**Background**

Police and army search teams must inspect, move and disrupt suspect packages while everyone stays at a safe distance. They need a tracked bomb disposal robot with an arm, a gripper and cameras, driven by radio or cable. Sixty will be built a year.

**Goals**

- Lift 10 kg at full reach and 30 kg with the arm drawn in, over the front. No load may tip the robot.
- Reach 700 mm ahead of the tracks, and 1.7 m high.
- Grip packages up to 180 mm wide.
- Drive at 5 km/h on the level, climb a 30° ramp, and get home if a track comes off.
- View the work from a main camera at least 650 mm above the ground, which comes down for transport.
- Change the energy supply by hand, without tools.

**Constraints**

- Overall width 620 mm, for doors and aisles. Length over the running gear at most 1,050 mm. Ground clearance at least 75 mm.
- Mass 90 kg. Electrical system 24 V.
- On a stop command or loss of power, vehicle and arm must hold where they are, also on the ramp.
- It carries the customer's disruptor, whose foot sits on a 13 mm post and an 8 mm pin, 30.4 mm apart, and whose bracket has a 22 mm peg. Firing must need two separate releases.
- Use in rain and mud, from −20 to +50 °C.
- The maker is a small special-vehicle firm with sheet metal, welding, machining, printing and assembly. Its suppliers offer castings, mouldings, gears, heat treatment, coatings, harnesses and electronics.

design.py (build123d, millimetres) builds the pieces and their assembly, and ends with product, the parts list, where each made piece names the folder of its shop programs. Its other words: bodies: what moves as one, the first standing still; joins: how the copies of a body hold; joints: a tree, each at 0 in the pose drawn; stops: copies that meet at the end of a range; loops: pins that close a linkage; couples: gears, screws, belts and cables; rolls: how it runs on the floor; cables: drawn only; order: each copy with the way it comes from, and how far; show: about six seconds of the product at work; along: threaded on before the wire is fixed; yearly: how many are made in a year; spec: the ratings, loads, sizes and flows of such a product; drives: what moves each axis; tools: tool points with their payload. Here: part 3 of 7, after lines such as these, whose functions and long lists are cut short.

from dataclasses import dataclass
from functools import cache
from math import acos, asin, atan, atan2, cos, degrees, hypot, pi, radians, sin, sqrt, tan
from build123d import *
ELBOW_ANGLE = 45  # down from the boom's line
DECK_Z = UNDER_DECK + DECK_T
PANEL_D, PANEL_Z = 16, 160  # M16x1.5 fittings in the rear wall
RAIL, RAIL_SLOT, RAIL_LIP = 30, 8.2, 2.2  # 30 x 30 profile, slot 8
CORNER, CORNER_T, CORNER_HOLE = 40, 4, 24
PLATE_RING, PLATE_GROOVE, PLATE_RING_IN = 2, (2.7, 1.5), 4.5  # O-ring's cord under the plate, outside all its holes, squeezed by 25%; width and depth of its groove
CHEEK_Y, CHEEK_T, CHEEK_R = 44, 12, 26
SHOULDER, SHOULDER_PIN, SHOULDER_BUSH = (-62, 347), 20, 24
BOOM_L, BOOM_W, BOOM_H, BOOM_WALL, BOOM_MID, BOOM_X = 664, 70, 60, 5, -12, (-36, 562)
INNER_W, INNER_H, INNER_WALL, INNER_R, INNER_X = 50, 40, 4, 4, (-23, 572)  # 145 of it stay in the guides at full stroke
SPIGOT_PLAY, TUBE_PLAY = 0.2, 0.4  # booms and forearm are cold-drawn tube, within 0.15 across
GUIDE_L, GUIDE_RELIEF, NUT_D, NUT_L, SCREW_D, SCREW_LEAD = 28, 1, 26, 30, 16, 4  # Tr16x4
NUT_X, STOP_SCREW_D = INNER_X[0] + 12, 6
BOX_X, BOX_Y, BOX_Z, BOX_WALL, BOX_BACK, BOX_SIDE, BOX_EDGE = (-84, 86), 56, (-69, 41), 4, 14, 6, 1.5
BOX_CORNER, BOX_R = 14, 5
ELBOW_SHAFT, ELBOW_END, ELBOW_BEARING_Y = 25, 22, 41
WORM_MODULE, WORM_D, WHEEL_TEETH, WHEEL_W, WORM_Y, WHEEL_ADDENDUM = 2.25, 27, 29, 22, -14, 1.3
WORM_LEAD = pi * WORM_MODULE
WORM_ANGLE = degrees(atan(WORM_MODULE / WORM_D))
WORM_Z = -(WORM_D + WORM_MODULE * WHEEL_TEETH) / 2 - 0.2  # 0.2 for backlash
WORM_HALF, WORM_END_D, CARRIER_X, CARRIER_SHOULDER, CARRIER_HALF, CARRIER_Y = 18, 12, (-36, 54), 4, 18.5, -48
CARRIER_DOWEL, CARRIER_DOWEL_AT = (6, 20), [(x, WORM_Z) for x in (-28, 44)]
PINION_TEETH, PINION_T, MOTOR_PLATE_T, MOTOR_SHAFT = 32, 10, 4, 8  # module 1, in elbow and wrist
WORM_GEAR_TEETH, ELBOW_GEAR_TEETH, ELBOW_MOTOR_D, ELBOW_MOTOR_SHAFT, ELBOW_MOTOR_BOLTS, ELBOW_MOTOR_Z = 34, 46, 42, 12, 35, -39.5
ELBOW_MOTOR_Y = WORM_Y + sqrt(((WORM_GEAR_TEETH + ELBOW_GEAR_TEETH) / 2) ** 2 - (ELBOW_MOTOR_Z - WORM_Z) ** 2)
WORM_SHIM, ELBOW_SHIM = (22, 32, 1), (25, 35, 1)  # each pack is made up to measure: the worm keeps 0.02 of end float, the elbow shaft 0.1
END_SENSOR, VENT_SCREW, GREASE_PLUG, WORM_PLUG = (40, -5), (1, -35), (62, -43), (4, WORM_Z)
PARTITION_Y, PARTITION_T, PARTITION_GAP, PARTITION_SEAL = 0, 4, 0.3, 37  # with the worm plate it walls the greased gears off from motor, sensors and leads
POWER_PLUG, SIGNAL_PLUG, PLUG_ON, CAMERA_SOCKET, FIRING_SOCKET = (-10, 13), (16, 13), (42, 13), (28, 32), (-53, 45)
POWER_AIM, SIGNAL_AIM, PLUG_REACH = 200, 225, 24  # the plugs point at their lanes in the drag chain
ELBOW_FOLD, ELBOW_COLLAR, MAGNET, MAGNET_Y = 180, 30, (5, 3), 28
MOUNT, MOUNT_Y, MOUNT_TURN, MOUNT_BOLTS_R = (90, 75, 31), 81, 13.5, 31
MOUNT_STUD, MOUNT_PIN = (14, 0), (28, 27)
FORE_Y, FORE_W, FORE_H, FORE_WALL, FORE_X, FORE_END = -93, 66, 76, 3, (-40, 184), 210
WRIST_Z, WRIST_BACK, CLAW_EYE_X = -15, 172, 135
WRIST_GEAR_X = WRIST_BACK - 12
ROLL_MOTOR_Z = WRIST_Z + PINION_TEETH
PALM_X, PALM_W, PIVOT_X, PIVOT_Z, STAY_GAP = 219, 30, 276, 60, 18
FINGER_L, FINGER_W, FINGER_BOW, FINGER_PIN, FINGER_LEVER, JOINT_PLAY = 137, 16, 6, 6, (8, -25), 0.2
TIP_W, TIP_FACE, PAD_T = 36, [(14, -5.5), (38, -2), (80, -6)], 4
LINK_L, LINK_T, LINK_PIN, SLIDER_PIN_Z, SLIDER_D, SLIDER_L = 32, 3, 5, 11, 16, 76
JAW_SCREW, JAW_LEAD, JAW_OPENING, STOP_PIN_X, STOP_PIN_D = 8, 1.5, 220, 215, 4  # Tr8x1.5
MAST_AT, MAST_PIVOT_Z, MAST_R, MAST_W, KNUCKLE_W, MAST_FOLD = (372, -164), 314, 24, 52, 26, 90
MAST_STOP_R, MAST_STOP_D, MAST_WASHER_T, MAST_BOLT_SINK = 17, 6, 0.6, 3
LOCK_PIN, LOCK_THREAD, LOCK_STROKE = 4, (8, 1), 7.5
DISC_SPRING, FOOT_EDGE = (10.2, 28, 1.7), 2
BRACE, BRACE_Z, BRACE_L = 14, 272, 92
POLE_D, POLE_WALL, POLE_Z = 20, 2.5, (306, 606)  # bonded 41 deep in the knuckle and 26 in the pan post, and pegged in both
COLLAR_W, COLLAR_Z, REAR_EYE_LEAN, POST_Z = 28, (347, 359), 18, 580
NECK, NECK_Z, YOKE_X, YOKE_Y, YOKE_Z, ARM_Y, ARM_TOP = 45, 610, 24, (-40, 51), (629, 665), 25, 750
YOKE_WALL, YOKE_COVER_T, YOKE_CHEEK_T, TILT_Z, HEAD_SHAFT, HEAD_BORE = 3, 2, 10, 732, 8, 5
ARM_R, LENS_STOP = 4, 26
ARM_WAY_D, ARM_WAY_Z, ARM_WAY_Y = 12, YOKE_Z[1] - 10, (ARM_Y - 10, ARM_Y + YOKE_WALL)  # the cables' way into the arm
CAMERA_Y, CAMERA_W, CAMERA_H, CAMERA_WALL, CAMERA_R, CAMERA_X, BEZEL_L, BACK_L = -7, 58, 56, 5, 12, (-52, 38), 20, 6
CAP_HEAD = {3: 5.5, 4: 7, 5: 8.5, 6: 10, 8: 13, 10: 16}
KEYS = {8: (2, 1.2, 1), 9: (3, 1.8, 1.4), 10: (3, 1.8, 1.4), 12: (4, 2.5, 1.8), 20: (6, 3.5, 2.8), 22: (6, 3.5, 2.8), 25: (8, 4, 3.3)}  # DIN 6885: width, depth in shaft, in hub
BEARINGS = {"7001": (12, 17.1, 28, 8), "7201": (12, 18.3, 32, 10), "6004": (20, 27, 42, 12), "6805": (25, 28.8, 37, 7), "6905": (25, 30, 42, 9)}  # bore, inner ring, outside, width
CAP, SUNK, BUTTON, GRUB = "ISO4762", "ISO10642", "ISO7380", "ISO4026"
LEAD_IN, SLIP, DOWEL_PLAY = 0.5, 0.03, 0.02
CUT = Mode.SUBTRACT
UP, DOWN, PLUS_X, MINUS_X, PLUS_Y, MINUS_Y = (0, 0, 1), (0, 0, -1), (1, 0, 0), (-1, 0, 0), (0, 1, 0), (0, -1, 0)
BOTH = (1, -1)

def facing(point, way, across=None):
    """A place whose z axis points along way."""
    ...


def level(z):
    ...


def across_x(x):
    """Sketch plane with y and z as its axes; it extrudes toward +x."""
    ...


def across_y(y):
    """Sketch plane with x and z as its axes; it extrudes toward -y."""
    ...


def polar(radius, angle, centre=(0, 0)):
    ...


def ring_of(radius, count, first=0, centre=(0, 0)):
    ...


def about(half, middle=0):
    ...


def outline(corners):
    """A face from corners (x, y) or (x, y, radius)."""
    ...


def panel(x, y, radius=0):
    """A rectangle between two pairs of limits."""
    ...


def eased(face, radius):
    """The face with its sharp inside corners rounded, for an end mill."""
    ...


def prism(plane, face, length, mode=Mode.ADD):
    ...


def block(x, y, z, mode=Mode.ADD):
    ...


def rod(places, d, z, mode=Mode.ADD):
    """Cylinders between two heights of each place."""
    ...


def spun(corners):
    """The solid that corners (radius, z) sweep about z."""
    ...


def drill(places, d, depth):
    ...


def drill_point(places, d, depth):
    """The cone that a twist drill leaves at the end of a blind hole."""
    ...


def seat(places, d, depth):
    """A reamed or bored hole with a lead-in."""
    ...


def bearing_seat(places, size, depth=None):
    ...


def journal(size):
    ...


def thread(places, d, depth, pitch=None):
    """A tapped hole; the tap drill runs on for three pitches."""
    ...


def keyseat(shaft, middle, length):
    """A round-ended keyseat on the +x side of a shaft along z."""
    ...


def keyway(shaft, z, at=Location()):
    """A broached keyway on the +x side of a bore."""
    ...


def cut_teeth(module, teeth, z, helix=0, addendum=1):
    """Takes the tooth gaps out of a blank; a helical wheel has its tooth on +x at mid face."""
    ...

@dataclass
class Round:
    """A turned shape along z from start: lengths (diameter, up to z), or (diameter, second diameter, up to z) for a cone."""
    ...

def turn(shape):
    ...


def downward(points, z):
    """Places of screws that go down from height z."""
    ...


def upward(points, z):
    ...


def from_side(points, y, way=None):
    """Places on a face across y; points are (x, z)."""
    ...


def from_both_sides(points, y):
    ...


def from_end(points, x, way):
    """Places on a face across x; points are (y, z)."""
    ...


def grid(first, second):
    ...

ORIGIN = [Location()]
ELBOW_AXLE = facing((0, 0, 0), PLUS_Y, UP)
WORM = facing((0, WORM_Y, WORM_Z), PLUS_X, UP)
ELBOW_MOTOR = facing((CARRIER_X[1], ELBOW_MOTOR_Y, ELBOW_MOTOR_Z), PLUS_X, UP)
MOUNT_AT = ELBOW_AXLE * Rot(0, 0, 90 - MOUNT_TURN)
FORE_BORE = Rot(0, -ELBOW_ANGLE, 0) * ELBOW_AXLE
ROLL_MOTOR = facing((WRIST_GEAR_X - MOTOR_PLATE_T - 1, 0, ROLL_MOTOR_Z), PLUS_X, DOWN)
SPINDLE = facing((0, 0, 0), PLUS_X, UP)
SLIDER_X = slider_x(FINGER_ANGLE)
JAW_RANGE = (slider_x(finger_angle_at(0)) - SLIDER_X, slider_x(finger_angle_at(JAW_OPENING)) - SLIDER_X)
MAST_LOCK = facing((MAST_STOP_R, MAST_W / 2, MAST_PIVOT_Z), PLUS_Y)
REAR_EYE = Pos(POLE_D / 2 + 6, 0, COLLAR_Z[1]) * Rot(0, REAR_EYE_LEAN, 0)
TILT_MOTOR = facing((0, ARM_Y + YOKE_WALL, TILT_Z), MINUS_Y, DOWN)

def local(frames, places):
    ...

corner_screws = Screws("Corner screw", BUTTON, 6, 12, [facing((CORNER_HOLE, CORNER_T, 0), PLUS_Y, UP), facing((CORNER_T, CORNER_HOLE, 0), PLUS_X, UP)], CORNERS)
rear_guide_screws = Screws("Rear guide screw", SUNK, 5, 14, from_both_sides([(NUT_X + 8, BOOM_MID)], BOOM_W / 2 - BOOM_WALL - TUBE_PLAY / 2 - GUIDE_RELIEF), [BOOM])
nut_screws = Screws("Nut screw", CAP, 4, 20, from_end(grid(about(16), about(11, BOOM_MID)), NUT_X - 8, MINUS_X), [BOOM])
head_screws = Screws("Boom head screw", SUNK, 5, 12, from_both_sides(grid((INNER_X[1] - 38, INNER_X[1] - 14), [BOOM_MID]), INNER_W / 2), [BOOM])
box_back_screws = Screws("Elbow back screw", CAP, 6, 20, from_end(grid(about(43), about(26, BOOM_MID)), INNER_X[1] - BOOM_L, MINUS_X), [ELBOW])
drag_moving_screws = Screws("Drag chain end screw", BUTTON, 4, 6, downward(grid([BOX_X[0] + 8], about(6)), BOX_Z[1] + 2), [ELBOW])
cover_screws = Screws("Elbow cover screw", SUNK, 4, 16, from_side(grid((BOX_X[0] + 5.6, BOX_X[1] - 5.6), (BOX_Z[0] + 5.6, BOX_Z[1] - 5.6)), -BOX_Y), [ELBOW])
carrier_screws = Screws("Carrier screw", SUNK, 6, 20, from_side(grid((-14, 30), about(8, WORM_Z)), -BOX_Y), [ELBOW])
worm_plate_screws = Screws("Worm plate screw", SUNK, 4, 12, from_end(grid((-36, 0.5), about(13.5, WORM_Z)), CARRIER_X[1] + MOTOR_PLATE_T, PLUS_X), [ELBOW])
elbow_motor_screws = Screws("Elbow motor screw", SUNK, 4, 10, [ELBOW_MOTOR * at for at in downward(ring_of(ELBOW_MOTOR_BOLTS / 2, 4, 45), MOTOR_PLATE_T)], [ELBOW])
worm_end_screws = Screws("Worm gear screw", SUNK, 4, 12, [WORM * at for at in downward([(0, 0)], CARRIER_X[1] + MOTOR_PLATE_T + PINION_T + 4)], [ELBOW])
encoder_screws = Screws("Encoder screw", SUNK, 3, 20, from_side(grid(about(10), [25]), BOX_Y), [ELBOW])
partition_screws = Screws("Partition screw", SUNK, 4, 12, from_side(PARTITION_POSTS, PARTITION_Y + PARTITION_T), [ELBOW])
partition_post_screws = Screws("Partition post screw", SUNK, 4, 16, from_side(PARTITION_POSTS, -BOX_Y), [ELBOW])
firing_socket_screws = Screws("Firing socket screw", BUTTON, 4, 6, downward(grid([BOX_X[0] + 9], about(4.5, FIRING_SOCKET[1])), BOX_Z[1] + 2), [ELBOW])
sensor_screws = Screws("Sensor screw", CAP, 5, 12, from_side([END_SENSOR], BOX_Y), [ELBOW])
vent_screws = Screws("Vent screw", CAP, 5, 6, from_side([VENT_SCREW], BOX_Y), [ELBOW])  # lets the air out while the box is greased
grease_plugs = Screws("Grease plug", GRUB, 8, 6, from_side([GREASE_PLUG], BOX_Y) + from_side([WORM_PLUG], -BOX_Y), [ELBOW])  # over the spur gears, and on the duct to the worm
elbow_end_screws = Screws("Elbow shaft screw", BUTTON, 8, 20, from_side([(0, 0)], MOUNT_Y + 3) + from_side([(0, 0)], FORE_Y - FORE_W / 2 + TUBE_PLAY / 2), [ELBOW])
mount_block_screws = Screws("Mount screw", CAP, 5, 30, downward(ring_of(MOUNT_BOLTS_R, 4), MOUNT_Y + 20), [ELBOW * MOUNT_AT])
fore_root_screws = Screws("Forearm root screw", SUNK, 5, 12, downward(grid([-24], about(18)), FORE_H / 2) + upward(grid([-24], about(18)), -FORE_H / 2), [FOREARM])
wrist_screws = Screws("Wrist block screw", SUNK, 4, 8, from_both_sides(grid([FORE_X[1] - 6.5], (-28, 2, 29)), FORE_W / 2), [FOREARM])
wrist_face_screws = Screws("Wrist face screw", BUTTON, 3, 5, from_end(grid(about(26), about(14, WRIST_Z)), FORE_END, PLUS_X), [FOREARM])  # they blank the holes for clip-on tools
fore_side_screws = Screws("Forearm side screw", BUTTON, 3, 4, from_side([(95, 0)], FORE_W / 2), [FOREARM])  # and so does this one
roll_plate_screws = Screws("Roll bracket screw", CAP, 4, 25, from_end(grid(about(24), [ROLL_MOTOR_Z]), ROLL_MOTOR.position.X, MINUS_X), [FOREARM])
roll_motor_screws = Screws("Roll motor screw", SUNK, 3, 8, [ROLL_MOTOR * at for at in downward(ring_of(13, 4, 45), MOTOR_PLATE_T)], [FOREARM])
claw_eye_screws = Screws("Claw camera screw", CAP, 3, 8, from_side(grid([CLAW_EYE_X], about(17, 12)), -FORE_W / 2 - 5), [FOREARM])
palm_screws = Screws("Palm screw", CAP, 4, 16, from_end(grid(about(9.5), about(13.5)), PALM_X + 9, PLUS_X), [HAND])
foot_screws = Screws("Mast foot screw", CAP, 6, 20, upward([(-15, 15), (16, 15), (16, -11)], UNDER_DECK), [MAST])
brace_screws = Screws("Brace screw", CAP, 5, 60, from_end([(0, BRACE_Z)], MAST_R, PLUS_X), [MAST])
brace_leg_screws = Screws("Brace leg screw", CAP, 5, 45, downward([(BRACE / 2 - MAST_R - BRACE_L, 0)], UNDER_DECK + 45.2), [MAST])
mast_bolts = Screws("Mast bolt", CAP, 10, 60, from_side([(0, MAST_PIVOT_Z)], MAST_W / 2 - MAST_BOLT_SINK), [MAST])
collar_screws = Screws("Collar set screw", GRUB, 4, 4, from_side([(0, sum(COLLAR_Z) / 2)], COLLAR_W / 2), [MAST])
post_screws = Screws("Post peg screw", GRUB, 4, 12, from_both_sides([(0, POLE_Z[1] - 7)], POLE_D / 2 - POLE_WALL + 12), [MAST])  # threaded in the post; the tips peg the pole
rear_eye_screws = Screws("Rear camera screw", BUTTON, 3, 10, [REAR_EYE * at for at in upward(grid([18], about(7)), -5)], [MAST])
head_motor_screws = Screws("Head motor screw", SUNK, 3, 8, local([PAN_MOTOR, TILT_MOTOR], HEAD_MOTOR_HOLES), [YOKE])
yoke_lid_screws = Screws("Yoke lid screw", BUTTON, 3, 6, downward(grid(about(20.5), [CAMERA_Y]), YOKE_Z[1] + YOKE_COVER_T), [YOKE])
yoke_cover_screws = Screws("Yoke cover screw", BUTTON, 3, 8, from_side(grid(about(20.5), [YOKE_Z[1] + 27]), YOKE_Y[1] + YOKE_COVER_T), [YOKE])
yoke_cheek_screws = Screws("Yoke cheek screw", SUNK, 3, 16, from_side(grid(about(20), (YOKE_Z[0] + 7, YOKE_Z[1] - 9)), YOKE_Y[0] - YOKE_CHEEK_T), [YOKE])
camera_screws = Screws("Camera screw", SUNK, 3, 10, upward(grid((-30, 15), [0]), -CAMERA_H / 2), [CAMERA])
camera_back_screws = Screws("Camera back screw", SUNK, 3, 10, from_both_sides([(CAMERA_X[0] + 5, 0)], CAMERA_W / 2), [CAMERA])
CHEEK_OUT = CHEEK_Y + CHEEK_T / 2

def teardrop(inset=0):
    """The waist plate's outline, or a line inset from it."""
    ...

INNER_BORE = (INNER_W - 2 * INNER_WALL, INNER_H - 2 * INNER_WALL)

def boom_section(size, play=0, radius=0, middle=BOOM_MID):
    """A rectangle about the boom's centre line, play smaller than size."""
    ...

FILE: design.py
def make_nut_plug():
    with BuildPart() as plug:
        prism(across_x(NUT_X), boom_section(INNER_BORE, TUBE_PLAY, 2), NUT_L + 2)
        seat(from_end([(0, BOOM_MID)], NUT_X, MINUS_X), NUT_D + 0.1, NUT_L + 2)
        nut_screws.tap()
        drill(rear_guide_screws.places, rear_guide_screws.d, 20)
    return plug.part


def make_boom_head():
    start, flange = INNER_X[1] - BOOM_L, BOX_X[0]
    with BuildPart() as head:
        prism(across_x(start), boom_section((100, 68), radius=6), flange - start)
        prism(across_x(start - 48), boom_section(INNER_BORE, TUBE_PLAY, 2), 48)
        drill(from_end([(0, BOOM_MID)], flange, PLUS_X), 20, 60)
        box_back_screws.clear(flange - start)
        drill([Pos(-BOOM_L, 0, 0) * at for at in head_screws.places], head_screws.d, 20)
    return head.part


# ================================================================ elbow
BOX_ROOM = ((BOX_X[0] + BOX_BACK, BOX_X[1] - BOX_WALL), (BOX_Z[0] + BOX_WALL, BOX_Z[1] - BOX_WALL))
BOX_INSIDE = BOX_Y - BOX_SIDE
ELBOW_PLUGS = [Pos(*at, BOX_Z[1]) * Rot(0, 0, aim) for at, aim in ((POWER_PLUG, POWER_AIM), (SIGNAL_PLUG, SIGNAL_AIM), (PLUG_ON, 270), (CAMERA_SOCKET, 0))]
WHEEL_FACE = about(WHEEL_W / 2, WORM_Y)
FORE_SEAT = about(FORE_W / 2 - FORE_WALL - TUBE_PLAY / 2, FORE_Y)
ELBOW_SPINDLE = Round(FORE_SEAT[0] + 1, [(ELBOW_END - SLIP, FORE_SEAT[1]), (journal("6905"), WHEEL_FACE[1]), (ELBOW_COLLAR, ELBOW_BEARING_Y), (journal("6905"), BOX_Y + 1), (ELBOW_END - SLIP, MOUNT_Y - 1)])
# Both magnets have their south pole out. One faces the end switch with the elbow straight, the other with it folded; the ring encoder tells which.
SENSOR_BEARING = degrees(atan2(END_SENSOR[1], END_SENSOR[0]))
MAGNET_AT = [Rot(0, ELBOW_ANGLE - fold - SENSOR_BEARING, 0) * facing((ELBOW_COLLAR / 2, MAGNET_Y, 0), PLUS_X) for fold in (0, ELBOW_FOLD)]
FORE_KEY, WORM_WHEEL_KEY, MOUNT_KEY = (FORE_Y, 50), (WORM_Y - 7.5, 36), (69, 18)
WORM_WHEEL = Round(ELBOW_SHIM[2] - ELBOW_BEARING_Y, [(44, WHEEL_FACE[0]), (WORM_MODULE * (WHEEL_TEETH + 2 * WHEEL_ADDENDUM), WHEEL_FACE[1])], [(journal("6905") + SLIP, WHEEL_FACE[1])])
WORM_GEAR_X, WORM_SHIM_X = CARRIER_X[1] + MOTOR_PLATE_T + 1, CARRIER_X[1] - WORM_SHIM[2]
WORM_SEAT = BEARINGS["7201"][2] + 0.01  # H7, so that the shim can set the outer rings, which their balls hold apart
WORM_BLANK = Round(CARRIER_X[0], [(journal("7201"), CARRIER_X[0] + 10), (17, -WORM_HALF), (WORM_D + 2 * WORM_MODULE, WORM_HALF), (17, WORM_SHIM_X - 10), (journal("7201"), WORM_SHIM_X),
                                  (WORM_END_D - SLIP, WORM_GEAR_X + PINION_T - 0.5)])
WORM_KEY = (WORM_GEAR_X + 2, 14)
WORM_GAP = (WORM_LEAD / 2 - 2.4 * WORM_MODULE * tan(radians(20)), 1.2 * WORM_MODULE)  # width at the root, dedendum
PINION = Round(-MOTOR_PLATE_T - 1, [(16, 0), (PINION_TEETH + 2, PINION_T)], [(MOTOR_SHAFT, PINION_T)], 0.3)
WORM_PINION = Round(WORM_SHIM_X - WORM_GEAR_X, [(19, 0), (WORM_GEAR_TEETH + 2, PINION_T)], [(WORM_END_D, PINION_T)], 0.3)
ELBOW_GEAR = Round(PINION.start, [(21, 0), (ELBOW_GEAR_TEETH + 2, PINION_T)], [(ELBOW_MOTOR_SHAFT, PINION_T)], 0.3)
MOUNT_HUB = Round(BOX_Y + 1, [(40, MOUNT_Y - 12), (74, MOUNT_Y)], [(ELBOW_END, MOUNT_Y)])
MOUNT_FACE = MOUNT_Y + MOUNT[2]
MOUNT_BOLT = Round(-13, [(10, -3), (8, 0), (16, 4), (13, 38)], edge=0.8)

def make_elbow_housing():
    with BuildPart() as housing:
        prism(across_y(BOX_Y), panel(BOX_X, BOX_Z, BOX_R), BOX_Y + BOX_INSIDE)
        chamfer(housing.faces().sort_by(Axis.Y)[-1].edges(), BOX_EDGE)
        prism(across_y(BOX_INSIDE), panel(*BOX_ROOM, BOX_CORNER), 2 * BOX_INSIDE, CUT)
        top = BOX_ROOM[1][1]
        boss = [(-24, -24, 24), (24, -24, 24), (24, top, 11), (40, top), (40, top + 1), (-40, top + 1), (-40, top), (-24, top, 11)]
        prism(across_y(BOX_INSIDE), outline(boss), BOX_INSIDE - ELBOW_BEARING_Y)
        bearing_seat(from_side([(0, 0)], ELBOW_BEARING_Y, MINUS_Y), "6905")
        seat(from_side([(0, 0)], BOX_Y), 35, BOX_SIDE)
        cover_screws.tap()
        drill(box_back_screws.places, box_back_screws.d, 26)
        drag_moving_screws.tap()
        firing_socket_screws.tap()
        sensor_screws.clear(BOX_SIDE)
        encoder_screws.clear(BOX_Y - ELBOW_BEARING_Y)
        drill(grease_plugs.places, grease_plugs.d, BOX_SIDE)
        drill(vent_screws.places, vent_screws.d, BOX_SIDE)
        drill(ELBOW_PLUGS, PANEL_D, BOX_WALL)  # M16x1.5 sockets
    return housing.part


def make_elbow_cover():
    room = [(a + 0.1, b - 0.1) for a, b in BOX_ROOM]
    with BuildPart() as cover:
        prism(across_y(-BOX_INSIDE), panel(BOX_X, BOX_Z, BOX_R), BOX_SIDE)
        prism(across_y(CARRIER_Y), panel(*room, BOX_CORNER), BOX_INSIDE + CARRIER_Y)
        rod([ELBOW_AXLE], 48, (CARRIER_Y, -ELBOW_BEARING_Y))
        bearing_seat(from_side([(0, 0)], -ELBOW_BEARING_Y, PLUS_Y), "6905")
        seat(from_side([(0, 0)], -BOX_Y), 35, BOX_SIDE)
        cover_screws.clear(BOX_SIDE)
        carrier_screws.clear(BOX_Y + CARRIER_Y)
        seat(from_side(CARRIER_DOWEL_AT, -BOX_Y), CARRIER_DOWEL[0], BOX_Y + CARRIER_Y)
        partition_post_screws.clear(BOX_Y + CARRIER_Y)
        drill(grease_plugs.places, grease_plugs.d, BOX_Y + CARRIER_Y)
    return cover.part


def make_worm_carrier():  # its shoulder takes the worm's thrust from the payload, the worm plate that of the other way
    mouth, length = from_end([(WORM_Y, WORM_Z)], CARRIER_X[1], PLUS_X), CARRIER_X[1] - CARRIER_X[0] + CARRIER_SHOULDER
    with BuildPart() as carrier:
        with BuildSketch(across_x(CARRIER_X[1] - length)):
            add(panel((CARRIER_Y, 6), about(CARRIER_HALF, WORM_Z)))
            with Locations((ELBOW_MOTOR_Y, ELBOW_MOTOR_Z)):
                Circle(ELBOW_MOTOR_D / 2 + PARTITION_GAP, mode=CUT)
        extrude(amount=length)
        prism(level(WORM_Z - CARRIER_HALF), panel(about(WORM_HALF + 6), about(16.4, WORM_Y), 6.5), 2 * CARRIER_HALF, CUT)
        seat(mouth, WORM_SEAT, length - CARRIER_SHOULDER)
        drill(mouth, 24, length)
        drill(from_side([WORM_PLUG], CARRIER_Y), 5, WORM_Y - CARRIER_Y)  # grease duct
        carrier_screws.tap()
        seat(from_side(CARRIER_DOWEL_AT, CARRIER_Y), CARRIER_DOWEL[0] + DOWEL_PLAY, 14)  # the dowels are tight in the cover, and slide in here
        worm_plate_screws.tap()
    return carrier.part


def make_worm_plate():
    with BuildPart() as plate:
        with BuildSketch(across_x(CARRIER_X[1])):
            add(panel((CARRIER_Y + PARTITION_GAP, BOX_INSIDE - PARTITION_GAP), (WORM_Z - CARRIER_HALF, BOX_ROOM[1][1] - PARTITION_GAP), 1))
            with Locations((WORM_Y, WORM_Z)):
                Circle(11, mode=CUT)
        extrude(amount=MOTOR_PLATE_T)
        drill([ELBOW_MOTOR * Pos(0, 0, MOTOR_PLATE_T)], 22, MOTOR_PLATE_T)
        worm_plate_screws.clear(MOTOR_PLATE_T)
        elbow_motor_screws.clear(MOTOR_PLATE_T)
    return plate.part


def make_elbow_partition():
    (back, _), (low, top), gap, face = *BOX_ROOM, PARTITION_GAP, PARTITION_Y + PARTITION_T
    step_x, step_z, front = CARRIER_X[0] - CARRIER_SHOULDER - gap, WORM_Z + CARRIER_HALF + gap, CARRIER_X[1] - gap
    with BuildPart() as partition:
        with BuildSketch(across_y(face)):
            add(outline([(back + gap, low + gap, BOX_CORNER), (step_x, low + gap), (step_x, step_z), (front, step_z), (front, top - gap), (back + gap, top - gap, BOX_CORNER)]))
        extrude(amount=PARTITION_T)
        seat(from_side([(0, 0)], face), PARTITION_SEAL, PARTITION_T)
        partition_screws.clear(PARTITION_T)
    return partition.part


def make_worm():
    root, over = WORM_D / 2 - WORM_GAP[1], WORM_D / 2 + WORM_MODULE + 0.3
    narrow, wide = WORM_GAP[0] / 2, WORM_GAP[0] / 2 + (over - root) * tan(radians(20))
    gap = Plane.XZ * outline([(root, -narrow), (over, -wide), (over, wide), (root, narrow)])
    one_turn = Solid.sweep(gap, Wire([Edge.make_helix(WORM_LEAD, WORM_LEAD, root)]), is_frenet=True)
    with BuildPart() as worm:
        turn(WORM_BLANK)
        for k in range(-4, 3):
            add(Pos(0, 0, (k + 0.5) * WORM_LEAD) * one_turn, mode=CUT)
        keyseat(WORM_END_D, *WORM_KEY)
        worm_end_screws.tap(at=WORM)
    return worm.part


def make_worm_wheel():
    with BuildPart() as wheel:
        turn(WORM_WHEEL)
        with Locations((0, 0, WORM_Y)):
            Torus(WORM_MODULE * WHEEL_TEETH / 2 + WORM_D / 2, WORM_D / 2 - WORM_MODULE, mode=CUT)
        cut_teeth(WORM_MODULE, WHEEL_TEETH, WHEEL_FACE, WORM_ANGLE, WHEEL_ADDENDUM + 0.05)
        keyway(ELBOW_SHAFT, (WORM_WHEEL.start, WORM_WHEEL.end))
    return wheel.part


def make_elbow_gear():
    with BuildPart() as gear:
        turn(ELBOW_GEAR)
        cut_teeth(1, ELBOW_GEAR_TEETH, (0, PINION_T))
        keyway(ELBOW_MOTOR_SHAFT, (ELBOW_GEAR.start, ELBOW_GEAR.end))
    return gear.part


def make_pinion():
    with BuildPart() as pinion:
        turn(PINION)
        cut_teeth(1, PINION_TEETH, (0, PINION_T))
        keyway(MOTOR_SHAFT, (PINION.start, PINION.end))
    return pinion.part


def make_worm_pinion():
    with BuildPart() as pinion:
        turn(WORM_PINION)
        cut_teeth(1, WORM_GEAR_TEETH, (0, PINION_T))
        keyway(WORM_END_D, (WORM_PINION.start, WORM_PINION.end))
    return pinion.part


def make_elbow_shaft():
    with BuildPart() as shaft:
        turn(ELBOW_SPINDLE)
        keyseat(ELBOW_END, *FORE_KEY)
        keyseat(ELBOW_SHAFT, *WORM_WHEEL_KEY)
        keyseat(ELBOW_END, *MOUNT_KEY)
        elbow_end_screws.tap(at=ELBOW_AXLE)
        for hole in (drill, drill_point):
            hole(local([ELBOW_AXLE.inverse()], MAGNET_AT), MAGNET[0] + 0.1, MAGNET[1] + 0.3)
    return shaft.part


def make_mount_hub():
    with BuildPart() as hub:
        turn(MOUNT_HUB)
        keyway(ELBOW_END, (MOUNT_HUB.start, MOUNT_Y))
        drill([ELBOW_AXLE.inverse() * MOUNT_AT * at for at in mount_block_screws.places], mount_block_screws.d, 32)
    return hub.part


def make_disruptor_mount():
    length, width, thickness = MOUNT
    with BuildPart() as mount:
        with BuildSketch(level(MOUNT_Y)):
            RectangleRounded(length, width, 3)
        extrude(amount=thickness)
        chamfer(mount.faces().sort_by(Axis.Z)[-1].edges(), BOX_EDGE)
        drill(upward([(0, 0)], MOUNT_Y), 32, 9)
        mount_block_screws.clear(20, head_room=thickness - 20)
        thread(downward([MOUNT_STUD], MOUNT_FACE), 10, 16)
        seat(downward([MOUNT_PIN], MOUNT_FACE), 8, 15)
        seat([facing((-22, width / 2, MOUNT_Y + thickness / 2 + 1), PLUS_Y)], 22, 14)  # socket for the disruptor's bracket
    return mount.part


def make_mount_stud():
    with BuildPart() as stud:
        turn(MOUNT_BOLT)
        drill(downward([(0, 0)], MOUNT_BOLT.end), 4, 6)
    return stud.part


# ================================================================ forearm and wrist
FORE_SECTION, FORE_ROOM = (FORE_W, FORE_H), (FORE_W - 2 * FORE_WALL, FORE_H - 2 * FORE_WALL)
FORE_ROOT_END = 24
FORE_GLAND = facing((FORE_X[0] - 4, 0, 22), MINUS_X)
CLAW_EYE = facing((CLAW_EYE_X, -FORE_W / 2, 12), MINUS_Y)
JAW_NOSE, JAW_SCREW_END = (16, 1, 7), 230  # M16x1 and its length
SLIDER_BORE_X = WRIST_BACK + 2  # where the slider's bore meets the core of the motor's thread
WRIST_SPINDLE = Round(WRIST_GEAR_X + 0.5, [(22 - SLIP, WRIST_BACK + 0.5), (journal("6805"), FORE_END), (28.5, FORE_END + 1), (42, PALM_X)],
                      [(JAW_NOSE[0] - JAW_NOSE[1], SLIDER_BORE_X), (SLIDER_D, PALM_X)])
WRIST_SPACER = Round(WRIST_BACK + 7, [(29, FORE_END - 7)], [(25.1, FORE_END - 7)], 0.3)
WRIST_GEAR = Round(WRIST_GEAR_X, [(PINION_TEETH + 2, WRIST_GEAR_X + PINION_T), (28, WRIST_BACK)], [(22, WRIST_BACK)], 0.3)
WRIST_KEY, WRIST_KEY_FLOOR, WRIST_KEY_TOP = (WRIST_GEAR_X + 6.5, 10), 9.6, 12.7


def make_forearm_tube():
    with BuildPart() as tube:
        with BuildSketch(across_x(FORE_X[0])):
            add(boom_section(FORE_SECTION, radius=3, middle=0))
            add(boom_section(FORE_ROOM, middle=0), mode=CUT)
        extrude(amount=FORE_X[1] - FORE_X[0])
        drill(from_both_sides([(0, 0)], FORE_W / 2), 31, FORE_WALL)
        fore_root_screws.clear(FORE_WALL)
        wrist_screws.clear(FORE_WALL)
        claw_eye_screws.tap()
        fore_side_screws.tap()
        drill([CLAW_EYE], 6, FORE_WALL)
    return tube.part


def make_forearm_root():
    with BuildPart() as root:
        prism(across_x(FORE_X[0] - 4), boom_section(FORE_SECTION, radius=3, middle=0), 4)
        prism(across_x(FORE_X[0]), boom_section(FORE_ROOM, TUBE_PLAY, 2, 0), FORE_ROOT_END - FORE_X[0])
        seat(from_side([(0, 0)], (FORE_ROOM[0] - TUBE_PLAY) / 2), ELBOW_END, FORE_W)
        keyway(ELBOW_END, about(FORE_W / 2), FORE_BORE)
        fore_root_screws.tap()
        drill(from_end([(0, WRIST_Z)], FORE_ROOT_END, PLUS_X), 16, 8)  # for the rubber bush that holds the slip ring's stem
        drill([FORE_GLAND], 10.5, 70)
        drill([FORE_GLAND], 12, 10)  # M12x1.5 gland
    return root.part


def make_wrist_block():
    axis = [(0, WRIST_Z)]
    with BuildPart() as wrist:
        prism(across_x(FORE_X[1]), boom_section(FORE_SECTION, radius=3, middle=0), FORE_END - FORE_X[1])
        chamfer(wrist.faces().sort_by(Axis.X)[-1].edges(), BOX_EDGE)
        prism(across_x(WRIST_BACK), boom_section(FORE_ROOM, TUBE_PLAY, 2, 0), FORE_X[1] - WRIST_BACK)
        drill(from_end(axis, FORE_END, PLUS_X), 34, FORE_END - WRIST_BACK)
        bearing_seat(from_end(axis, FORE_END, PLUS_X) + from_end(axis, WRIST_BACK, MINUS_X), "6805")
        wrist_screws.tap()
        wrist_face_screws.tap()
        roll_plate_screws.tap()
    return wrist.part


def make_roll_motor_bracket():
    back = ROLL_MOTOR.position.X
    with BuildPart() as bracket:
        prism(across_x(back), panel(about(29), about(15, ROLL_MOTOR_Z), 4), MOTOR_PLATE_T)
        rod(roll_plate_screws.places, 10, (back - WRIST_BACK, 0))
        drill([ROLL_MOTOR * Pos(0, 0, MOTOR_PLATE_T)], 17, MOTOR_PLATE_T)
        roll_plate_screws.clear(WRIST_BACK - back)
        roll_motor_screws.clear(MOTOR_PLATE_T)
    return bracket.part


def make_wrist_spindle():
    with BuildPart() as spindle:
        turn(WRIST_SPINDLE)
        drill(upward([(0, 0)], WRIST_SPINDLE.start), JAW_NOSE[0], JAW_NOSE[2] + 1)
        prism(Plane(origin=(WRIST_KEY_FLOOR, 0, WRIST_KEY[0]), x_dir=UP, z_dir=PLUS_X), panel(about(WRIST_KEY[1] / 2), about(1.5), 1.5), 3, CUT)  # key 3 x 3
        drill([SPINDLE.inverse() * at for at in palm_screws.places], palm_screws.d, PALM_X + 9 - FORE_END)
        drill([facing((0, 21, STOP_PIN_X), PLUS_Y)], STOP_PIN_D, 42)
        for hole in (drill, drill_point):  # for a pin spanner
            hole([Rot(0, 0, side * 90 + angle) * facing((21, 0, STOP_PIN_X), PLUS_X) for side in BOTH for angle in about(22.5)], 3, 4)
    return spindle.part


def make_wrist_spacer():
    with BuildPart() as spacer:
        turn(WRIST_SPACER)
    return spacer.part


def make_wrist_gear():
    with BuildPart() as gear:
        turn(WRIST_GEAR)
        cut_teeth(1, PINION_TEETH, (WRIST_GEAR_X, WRIST_GEAR_X + PINION_T))
        block((0, WRIST_KEY_TOP), about(1.5), (WRIST_GEAR_X, WRIST_BACK), CUT)  # key 3 x 3
    return gear.part


# ================================================================ claw
SLOT_W = FINGER_W + 2 * JOINT_PLAY
SLIDER_NUT_L, STOP_SLOT_FLOOR = 20, SLIDER_D / 2 - 1.7
STOP_SLOT = (STOP_PIN_X - SLIDER_X - JAW_RANGE[1] - STOP_PIN_D / 2, STOP_PIN_X - SLIDER_X - JAW_RANGE[0] + STOP_PIN_D / 2)
PAD_BACK = [(14, -7 + (14 - 4) * 5 / 34), *TIP_FACE[1:]]
SLIDER_BLANK = Round(-SLIDER_L, [(SLIDER_D - 0.05, -7), (36, 7)])


def make_palm():
    stay = PIVOT_Z + STAY_GAP
    arm = [(PALM_X, 22), (PIVOT_X - 3, stay + 12, 7), (PIVOT_X + 8, stay + 5, 5), (PIVOT_X + 8, PIVOT_Z - 5, 7), (PALM_X + 19, 19, 5.5)]
    with BuildPart() as palm:
        with BuildSketch(across_y(PALM_W / 2)):
            add(outline(arm + [(x, -z, *radius) for x, z, *radius in arm[::-1]]))
        extrude(amount=PALM_W)
        block((PALM_X + 19, PIVOT_X + 10), about(SLOT_W / 2), about(stay + 14), CUT)
        seat(from_side(grid([PIVOT_X], (-stay, -PIVOT_Z, PIVOT_Z, stay)), PALM_W / 2), FINGER_PIN, PALM_W)
        drill(from_end([(0, 0)], PALM_X, MINUS_X), SLIDER_D + 0.1, 20)
        palm_screws.clear(9, head_room=12)
    return palm.part


def bowed_bar(half):
    """A bar that bows outward between pins at 0 and FINGER_L, with round ends."""
    with BuildSketch() as bar:
        with BuildLine() as middle:
            ThreePointArc((0, 0), (FINGER_L / 2, FINGER_BOW), (FINGER_L, 0))
        SlotArc(middle.edge(), 2 * half)
    return bar.face()


def make_finger():
    x, z = FINGER_LEVER
    with BuildPart() as finger:
        with BuildSketch(mode=Mode.PRIVATE) as side:
            add(bowed_bar(7))
            add(outline([(-6, -2), (x - 5.8, z - 1.5), (x + 5.5, z - 2.4), (x + 17, -3, 26), (x + 42, -0.5), (x + 42, 4), (0, 0)]))
            with Locations(FINGER_LEVER):
                Circle(6)
        prism(across_y(FINGER_W / 2), eased(side.face(), 5.5), FINGER_W)
        seat(from_side([(0, 0), (FINGER_L, 0)], FINGER_W / 2), FINGER_PIN, FINGER_W)
        seat(from_side([FINGER_LEVER], FINGER_W / 2), LINK_PIN, FINGER_W)
        drill(from_side([(28, 0), (58, 5), (100, 4)], FINGER_W / 2), 3.4, FINGER_W)  # for clip-on tools
    return finger.part


def make_finger_stay():
    with BuildPart() as stay:
        prism(across_y(FINGER_W / 2), bowed_bar(6), FINGER_W)
        seat(from_side([(0, 0), (FINGER_L, 0)], FINGER_W / 2), FINGER_PIN, FINGER_W)
    return stay.part


def make_fingertip():
    with BuildPart() as tip:
        with BuildSketch(across_y(TIP_W / 2)):
            add(outline([(-7, -7, 5), (4, -7), *TIP_FACE[1:], (TIP_FACE[-1][0], 7, 1.5), (52, 9), (4, STAY_GAP + 7), (-7, STAY_GAP + 7, 5)]))
        extrude(amount=TIP_W)
        block((-7, 12), about(SLOT_W / 2), (-8, STAY_GAP + 8), CUT)
        seat(from_side([(0, 0), (0, STAY_GAP)], TIP_W / 2), FINGER_PIN, TIP_W)
        drill(from_side([(38, 4), (66, 1)], TIP_W / 2), 3.4, TIP_W)
    return tip.part


def make_grip_pad():
    ribs, groove = 9, 1.5
    start, knee, end = PAD_BACK
    face_at = lambda x: (start[1] + (x - start[0]) * (knee[1] - start[1]) / (knee[0] - start[0])) if x < knee[0] else knee[1] + (x - knee[0]) * (end[1] - knee[1]) / (end[0] - knee[0])
    step = (end[0] - start[0]) / (ribs - 0.5)
    crests = [start[0] + k * step for k in range(ribs)]
    teeth = [(x + share * step, face_at(x + share * step) - PAD_T + deep) for x in crests for share, deep in ((0, 0), (0.5, 0), (0.65, groove), (0.85, groove))][:-2]
    with BuildPart() as pad:
        prism(across_y(TIP_W / 2 - 1), outline([end, knee, start, *teeth]), TIP_W - 2)
    return pad.part


def make_jaw_slider():
    pins = [(x, 0) for x in about(SLIDER_PIN_Z)]
    with BuildPart() as slider:
        turn(SLIDER_BLANK)
        block(about(20), about(FINGER_W / 2), (-SLIDER_L, 7), Mode.INTERSECT)
        seat(from_side(pins, FINGER_W / 2), LINK_PIN, FINGER_W)
        drill(upward([(0, 0)], -SLIDER_L), JAW_SCREW, SLIDER_NUT_L)
        drill(downward([(0, 0)], 7), JAW_SCREW + 0.5, SLIDER_L + 7 - SLIDER_NUT_L)
        wide = STOP_PIN_D + 0.2
        for side in BOTH:  # stop slots, in the flanks of the stem, which a load on one finger bends least
            prism(Plane(origin=(0, side * STOP_SLOT_FLOOR, 0), x_dir=UP, z_dir=(0, side, 0)), panel(STOP_SLOT, about(wide / 2), wide / 2), 3, CUT)
    return slider.part


def make_jaw_link():
    with BuildPart() as link:
        with BuildSketch(across_y(LINK_T / 2)):
            with Locations((LINK_L / 2, 0)):
                SlotCenterToCenter(LINK_L, 11)
                SlotOverall(14, 4, mode=CUT)
            with Locations((0, 0), (LINK_L, 0)):
                Circle(LINK_PIN / 2, mode=CUT)
        extrude(amount=LINK_T)
    return link.part


# ================================================================ mast and camera head
PAN_POST = Round(POST_Z, [(25, POST_Z + 4), (25, 42, POST_Z + 14), (42, NECK_Z - 1), (28.5, NECK_Z), (journal("6805"), NECK_Z + 16)], [(POLE_D + 0.1, POLE_Z[1]), (15, NECK_Z), (HEAD_SHAFT, NECK_Z + 16)])
POLE_SLOT, POLE_SLOT_SIZE = COLLAR_Z[1] + 18, (26, 6.4)
CAMERA_SECTION = (CAMERA_W, CAMERA_H)
CAMERA_ROOM = (CAMERA_W - 2 * CAMERA_WALL, CAMERA_H - 2 * CAMERA_WALL)


def make_mast_foot():
    gap, stop = KNUCKLE_W + 2 * MAST_WASHER_T, polar(MAST_STOP_R, 270, (0, MAST_PIVOT_Z))
    with BuildPart() as foot:
        with BuildSketch(across_y(MAST_W / 2)):
            add(outline([(-MAST_R, DECK_Z), (MAST_R, DECK_Z), (MAST_R, MAST_PIVOT_Z + MAST_R, MAST_R), (-MAST_R, MAST_PIVOT_Z + MAST_R, MAST_R)]))
        extrude(amount=MAST_W)
        fillet([edge for face in foot.faces().filter_by(Axis.Y) for edge in face.edges()], FOOT_EDGE)
        block(about(MAST_R), about(gap / 2), (MAST_PIVOT_Z - MAST_R - 1, MAST_PIVOT_Z + MAST_R), CUT)
        drill(mast_bolts.places, mast_bolts.d + 0.1, MAST_W)
        rod(mast_bolts.places, CAP_HEAD[mast_bolts.d] + 1, (0, MAST_BOLT_SINK), CUT)
        seat(from_side([stop], MAST_W / 2), MAST_STOP_D, MAST_W)
        foot_screws.tap()
        brace_screws.clear(2 * MAST_R)
        drill([MAST_LOCK], LOCK_THREAD[0], MAST_W / 2)
    return foot.part


def make_mast_brace():
    back, front = -MAST_R, -MAST_R - BRACE_L
    low, top = about(BRACE / 2, BRACE_Z)
    with BuildPart() as brace:
        prism(across_y(BRACE / 2), outline([(back, low), (back, top), (front, top, 2), (front, DECK_Z), (front + BRACE, DECK_Z), (front + BRACE, low, 8)]), BRACE)
        brace_screws.tap()
        brace_leg_screws.clear(top - DECK_Z, head_room=BRACE)
    return brace.part


def make_mast_knuckle():
    pivot = (0, MAST_PIVOT_Z)
    with BuildPart() as knuckle:
        with BuildSketch(mode=Mode.PRIVATE) as side:
            with Locations(pivot):
                Circle(MAST_R)
            add(panel(about(COLLAR_W / 2), (MAST_PIVOT_Z, COLLAR_Z[0])))
        with BuildSketch(across_y(KNUCKLE_W / 2)):
            add(eased(side.face(), 6.5))
            with BuildLine() as sweep_of_stop:
                CenterArc(pivot, MAST_STOP_R, 270 - MAST_FOLD + 0.3, MAST_FOLD - 0.6)
            SlotArc(sweep_of_stop.edge(), MAST_STOP_D + 0.2, mode=CUT)
        extrude(amount=KNUCKLE_W)
        seat(from_side([pivot], KNUCKLE_W / 2), mast_bolts.d + 0.1, KNUCKLE_W)
        seat(from_side([(MAST_STOP_R, MAST_PIVOT_Z)], KNUCKLE_W / 2), LOCK_PIN + 0.1, 9)
        seat(downward([(0, 0)], COLLAR_Z[0]), POLE_D + 0.1, COLLAR_Z[0] - POLE_Z[0])
    return knuckle.part


def make_mast_pole():
    with BuildPart() as pole:
        with BuildSketch(level(POLE_Z[0])):
            Circle(POLE_D / 2)
            Circle(POLE_D / 2 - POLE_WALL, mode=CUT)
        extrude(amount=POLE_Z[1] - POLE_Z[0])
        prism(across_y(POLE_D / 2), panel(about(POLE_SLOT_SIZE[1] / 2), about(POLE_SLOT_SIZE[0] / 2, POLE_SLOT), POLE_SLOT_SIZE[1] / 2), POLE_D / 2, CUT)  # cable exit
        drill(mast_bolts.places, mast_bolts.d + 0.5, MAST_W)
        drill(post_screws.places, post_screws.d + 0.2, post_screws.length + 2)
    return pole.part


def make_mast_collar():
    half = COLLAR_W / 2
    under, *shelf = [(p.X, p.Z) for p in [(REAR_EYE * Pos(x, 0, z)).position for x, z in ((0, -5), (28, -5), (28, 0), (0, 0))]]
    with BuildPart() as collar:
        prism(across_y(half), outline([(-half, COLLAR_Z[0]), (under[0], COLLAR_Z[0]), (*under, 4.5), *shelf, (-half, COLLAR_Z[1])]), 2 * half)
        fillet(collar.edges().filter_by(Axis.Z).group_by(Axis.X)[0], half - 1)
        drill(downward([(0, 0)], COLLAR_Z[1]), POLE_D + 0.1, COLLAR_Z[1] - COLLAR_Z[0])
        drill(collar_screws.places, collar_screws.d, 8)
        rear_eye_screws.clear(5)
    return collar.part


def make_pan_post():
    with BuildPart() as post:
        turn(PAN_POST)
        drill([at * Pos(0, 0, 2) for at in post_screws.places], post_screws.d, post_screws.length + 2)
    return post.part


def make_yoke():
    room = about(YOKE_X - 7)
    with BuildPart() as yoke:
        with BuildSketch(across_x(-YOKE_X)):
            Polygon((YOKE_Y[0], YOKE_Z[0]), (YOKE_Y[1], YOKE_Z[0]), (YOKE_Y[1], ARM_TOP), (ARM_Y, ARM_TOP), (ARM_Y, YOKE_Z[1]), (YOKE_Y[0], YOKE_Z[1]), align=None)
        extrude(amount=2 * YOKE_X)
        fillet(yoke.edges().filter_by(Axis.Y).group_by(Axis.Z)[-1], ARM_R)
        prism(level(NECK_Z), panel(about(NECK / 2), about(NECK / 2), 5), YOKE_Z[0] - NECK_Z)
        bearing_seat(upward([(0, 0)], NECK_Z), "6805", 2 * BEARINGS["6805"][3])
        drill(upward([(0, 0)], NECK_Z), 33, 25)
        prism(level(YOKE_Z[0] + YOKE_WALL), panel(room, (YOKE_Y[0] + YOKE_WALL, ARM_WAY_Y[0]), 5.5), YOKE_Z[1] - YOKE_Z[0], CUT)
        prism(across_y(YOKE_Y[1]), panel(room, (YOKE_Z[0] + 14, ARM_TOP - YOKE_WALL), 5.5), YOKE_Y[1] - ARM_Y - YOKE_WALL, CUT)
        drill(from_side([(0, ARM_WAY_Z)], YOKE_Y[1]), ARM_WAY_D, YOKE_Y[1] - 12)
        drill([TILT_MOTOR * Pos(0, 0, YOKE_WALL)], HEAD_SHAFT + 2, YOKE_WALL)
        head_motor_screws.clear(YOKE_WALL)
        for screws in (yoke_lid_screws, yoke_cover_screws, yoke_cheek_screws):
            screws.tap()
    return yoke.part


def make_yoke_cheek():
    with BuildPart() as cheek:
        with BuildSketch(across_y(YOKE_Y[0])):
            add(outline([(-YOKE_X, YOKE_Z[0]), (YOKE_X, YOKE_Z[0]), (YOKE_X, ARM_TOP - 4, 10), (-YOKE_X, ARM_TOP - 4, 10)]))
        extrude(amount=YOKE_CHEEK_T)
        seat(from_side([(0, TILT_Z)], YOKE_Y[0], PLUS_Y), HEAD_SHAFT, YOKE_CHEEK_T)
        yoke_cheek_screws.clear(YOKE_CHEEK_T)
    return cheek.part

def make_yoke_cover():
    with BuildPart() as cover:
        prism(across_y(YOKE_Y[1] + YOKE_COVER_T), panel(about(YOKE_X), (YOKE_Z[0], ARM_TOP), ARM_R), YOKE_COVER_T)
        yoke_cover_screws.clear(YOKE_COVER_T)
    return cover.part


def make_yoke_lid():
    with BuildPart() as lid:
        with BuildSketch(level(YOKE_Z[1])):
            add(panel(about(YOKE_X), (YOKE_Y[0], ARM_Y - 2), 1))
        extrude(amount=YOKE_COVER_T)
        yoke_lid_screws.clear(YOKE_COVER_T)
    return lid.part


def make_camera_shell():
    with BuildPart() as shell:
        with BuildSketch(across_x(CAMERA_X[0])):
            add(boom_section(CAMERA_SECTION, radius=CAMERA_R, middle=0))
            add(boom_section(CAMERA_ROOM, radius=CAMERA_R - CAMERA_WALL, middle=0), mode=CUT)
        extrude(amount=CAMERA_X[1] - CAMERA_X[0])
        drill(from_both_sides([(0, 0)], CAMERA_W / 2), HEAD_SHAFT, CAMERA_WALL)
        camera_screws.clear(CAMERA_WALL)
        camera_back_screws.clear(CAMERA_WALL)
    return shell.part


def make_camera_bezel():
    front = CAMERA_X[1] + BEZEL_L
    with BuildPart() as bezel:
        prism(across_x(CAMERA_X[1]), boom_section(CAMERA_SECTION, radius=CAMERA_R, middle=0), BEZEL_L)
        fillet(bezel.faces().sort_by(Axis.X)[-1].edges(), 4)
        prism(across_x(CAMERA_X[1] - 5), boom_section(CAMERA_ROOM, SPIGOT_PLAY, CAMERA_R - CAMERA_WALL, 0), 5)
        drill(from_end([(0, 0)], front, PLUS_X), LENS_STOP, BEZEL_L + 5)
        drill(from_end([(0, 0)], CAMERA_X[1] - 5, MINUS_X), 34, BEZEL_L - 2)
        seat(from_end([(0, 0)], front, PLUS_X), 38.2, 5)
    return bezel.part


def make_camera_back():
    with BuildPart() as back:
        prism(across_x(CAMERA_X[0] - BACK_L), boom_section(CAMERA_SECTION, radius=CAMERA_R, middle=0), BACK_L)
        fillet(back.faces().sort_by(Axis.X)[0].edges(), 4)
        prism(across_x(CAMERA_X[0]), boom_section(CAMERA_ROOM, SPIGOT_PLAY, CAMERA_R - CAMERA_WALL, 0), 9.5)
        camera_back_screws.tap()
    return back.part


# ================================================================ standard parts
def hexagon(across_flats):
    return outline(ring_of(across_flats / sqrt(3), 6))


@cache
def make_screw(kind, d, length):
    r, tip = d / 2, min(0.12 * d, 0.6)
    shank = [(0, -length), (r - tip, -length), (r, tip - length)]
    button = {3: (2.85, 1.65), 4: (3.8, 2.2), 5: (4.75, 2.75), 6: (5.25, 3.3), 8: (7, 4.4)}
    if kind == CAP:
        head, top, key = [(r, 0), (CAP_HEAD[d] / 2, 0), (CAP_HEAD[d] / 2, 0.9 * d), (0.45 * CAP_HEAD[d], d), (0, d)], d, 0.8 * d
    elif kind == SUNK:
        head, top, key = [(r, r - 1.12 * d), (1.12 * d, 0), (0, 0)], 0, 0.62 * d
    elif kind == GRUB:
        head, top, key = [(r, 0), (0, 0)], 0, 0.5 * d
    else:
        wide, top = button[d]
        head, key = [(r, 0), (wide, 0), (wide, 0.15 * top), (0.8 * wide, 0.65 * top), (0.45 * wide, top), (0, top)], 0.55 * d
    with BuildPart() as screw:
        add(spun(shank + head))
        prism(level(top - 0.45 * d), hexagon(key), 0.45 * d, CUT)
    return screw.part


def make_nut(d, across_flats, height):
    with BuildPart() as nut:
        prism(level(0), hexagon(across_flats), height)
        rod(ORIGIN, d, (0, height), CUT)
    return nut.part


def make_lock_nut(d):
    across_flats, steel, height = {4: (7, 3.2, 5), 8: (13, 6.8, 9.2)}[d]
    with BuildPart() as nut:
        add(make_nut(d, across_flats, steel))
        turn(Round(steel, [(0.94 * across_flats, 0.8 * across_flats, height)], [(d, height)], 0))
    return nut.part


def make_dome_nut():
    with BuildPart() as nut:
        prism(level(0), hexagon(16), 8)
        add(spun([(0, 8), (7.6, 8), (7.6, 20, 7.3), (0, 20)]))
        rod(ORIGIN, 10, (0, 12), CUT)
    return nut.part


def make_ring(bore, outside, width):
    with BuildPart() as ring:
        with BuildSketch():
            Circle(outside / 2)
            Circle(bore / 2, mode=CUT)
        extrude(amount=width)
    return ring.part


def make_shim(bore, outside, thickness):
    return make_ring(bore + 0.1, outside - 0.1, thickness)


def make_inner_ring(size):
    bore, shoulder, _, width = BEARINGS[size]
    return make_ring(bore, shoulder, width)


def make_outer_ring(size):
    _, shoulder, outside, width = BEARINGS[size]
    land = outside - (outside - shoulder) * 0.42
    with BuildPart() as ring:
        turn(Round(0, [(outside, width)], [(land, 0.3), (shoulder + 0.1, width - 0.3), (land, width)], 0))
    return ring.part


def make_grommet(hole, height, lanes):
    """A rubber plug, oversize in its hole so that it closes on its cables; lanes are their (x, y, diameter)."""
    with BuildPart() as grommet:
        turn(Round(0, [(hole + 0.8, height)], edge=0.3))
        for x, y, d in lanes:
            drill(downward([(x, y)], height), d + 0.2, height)
    return grommet.part


def make_o_ring(bore, cord):
    with BuildPart() as ring:
        Torus((bore + cord) / 2, cord / 2)
    return ring.part


def make_plate_ring():
    path = (level(DECK_Z + PLATE_GROOVE[1] / 2) * teardrop(PLATE_RING_IN)).outer_wire()
    with BuildPart() as ring:
        with BuildSketch(Plane(path.position_at(0), z_dir=path.tangent_at(0))):
            Circle(PLATE_RING / 2)
        sweep(path=path)
    return ring.part


def make_lip_seal(shaft, outside, width):
    lip, case = shaft / 2, outside / 2
    with BuildPart() as seal:
        add(spun([(lip, 1), (lip + 0.8, 1), (lip + 1.2, width - 1.2), (case - 1.2, width - 1.2), (case - 1.2, 0), (case, 0), (case, width), (lip + 0.4, width), (lip, 2)]))
    return seal.part


def make_dowel(d, length):
    with BuildPart() as dowel:
        turn(Round(0, [(d, length)], edge=0.1 * d))
    return dowel.part


def make_grooved_pin(d, length, grooved):
    with BuildPart() as pin:
        turn(Round(0, [(d + 0.05, grooved), (d - SLIP, length)], edge=0.3))
    return pin.part


def make_clevis_pin(d, grip):
    """Head under z = 0, and past the grip a groove for a DIN 6799 clip of size 4."""
    with BuildPart() as pin:
        turn(Round(-1.5, [(d + 3, 0), (d - SLIP, grip + 0.1), (4, grip + 0.85), (d - SLIP, grip + 2.4)], edge=0.3))
    return pin.part


def make_key(width, height, length):
    """DIN 6885 A, lying on x = 0 along z."""
    with BuildPart() as key:
        prism(Plane(origin=(0, 0, 0), x_dir=UP, z_dir=PLUS_X), panel(about(length / 2), about(width / 2), width / 2), height)
    return key.part


def key_at(shaft, middle):
    return Pos(shaft / 2 - KEYS[shaft][1], 0, middle)


def make_e_clip(groove, outside, thickness):
    throat, mouth = 0.43 * groove, 0.55 * groove
    with BuildPart() as clip:
        with BuildSketch():
            Circle(outside / 2)
            Circle(groove / 2, mode=CUT)
            Polygon((0, -throat), (outside / 2, -mouth), (outside / 2, mouth), (0, throat), align=None, mode=CUT)
        extrude(amount=thickness)
    return clip.part


def make_shoulder_bush():
    face = CHEEK_OUT - CHEEK_T - TUBE_PLAY / 2
    with BuildPart() as bush:
        turn(Round(BOOM_W / 2 - BOOM_WALL + 0.3, [(SHOULDER_BUSH, BOOM_W / 2), (30, face)], [(SHOULDER_PIN + 0.02, face)], 0.3))
    return bush.part


def make_gland(cable):
    with BuildPart() as gland:
        add(spun([(0, -8), (6, -8), (6, 5.5), (8.4, 5.5), (8.4, 16), (6, 22), (0, 22)]))
        prism(level(0), hexagon(15), 3.5)
        rod(ORIGIN, cable + 0.2, (-8, 22), CUT)
    return gland.part


def make_slot_nut():
    """M6, for slot 8; z = 0 is the rail's face and x its length."""
    with BuildPart() as nut:
        prism(across_x(-8), outline([(-7.7, -RAIL_LIP), (-7.7, -4.8), (-5, -7.5), (5, -7.5), (7.7, -4.8), (7.7, -RAIL_LIP)]), 16)
        drill(ORIGIN, 6, 8)
    return nut.part


def make_corner_bracket():
    with BuildPart() as bracket:
        prism(level(-14), outline([(0, 0), (CORNER, 0), (CORNER, CORNER_T), (CORNER_T, CORNER), (0, CORNER)]), 28)
        block((CORNER_T, CORNER), (CORNER_T, CORNER), about(11), CUT)
        corner_screws.clear(CORNER_T)
    return bracket.part
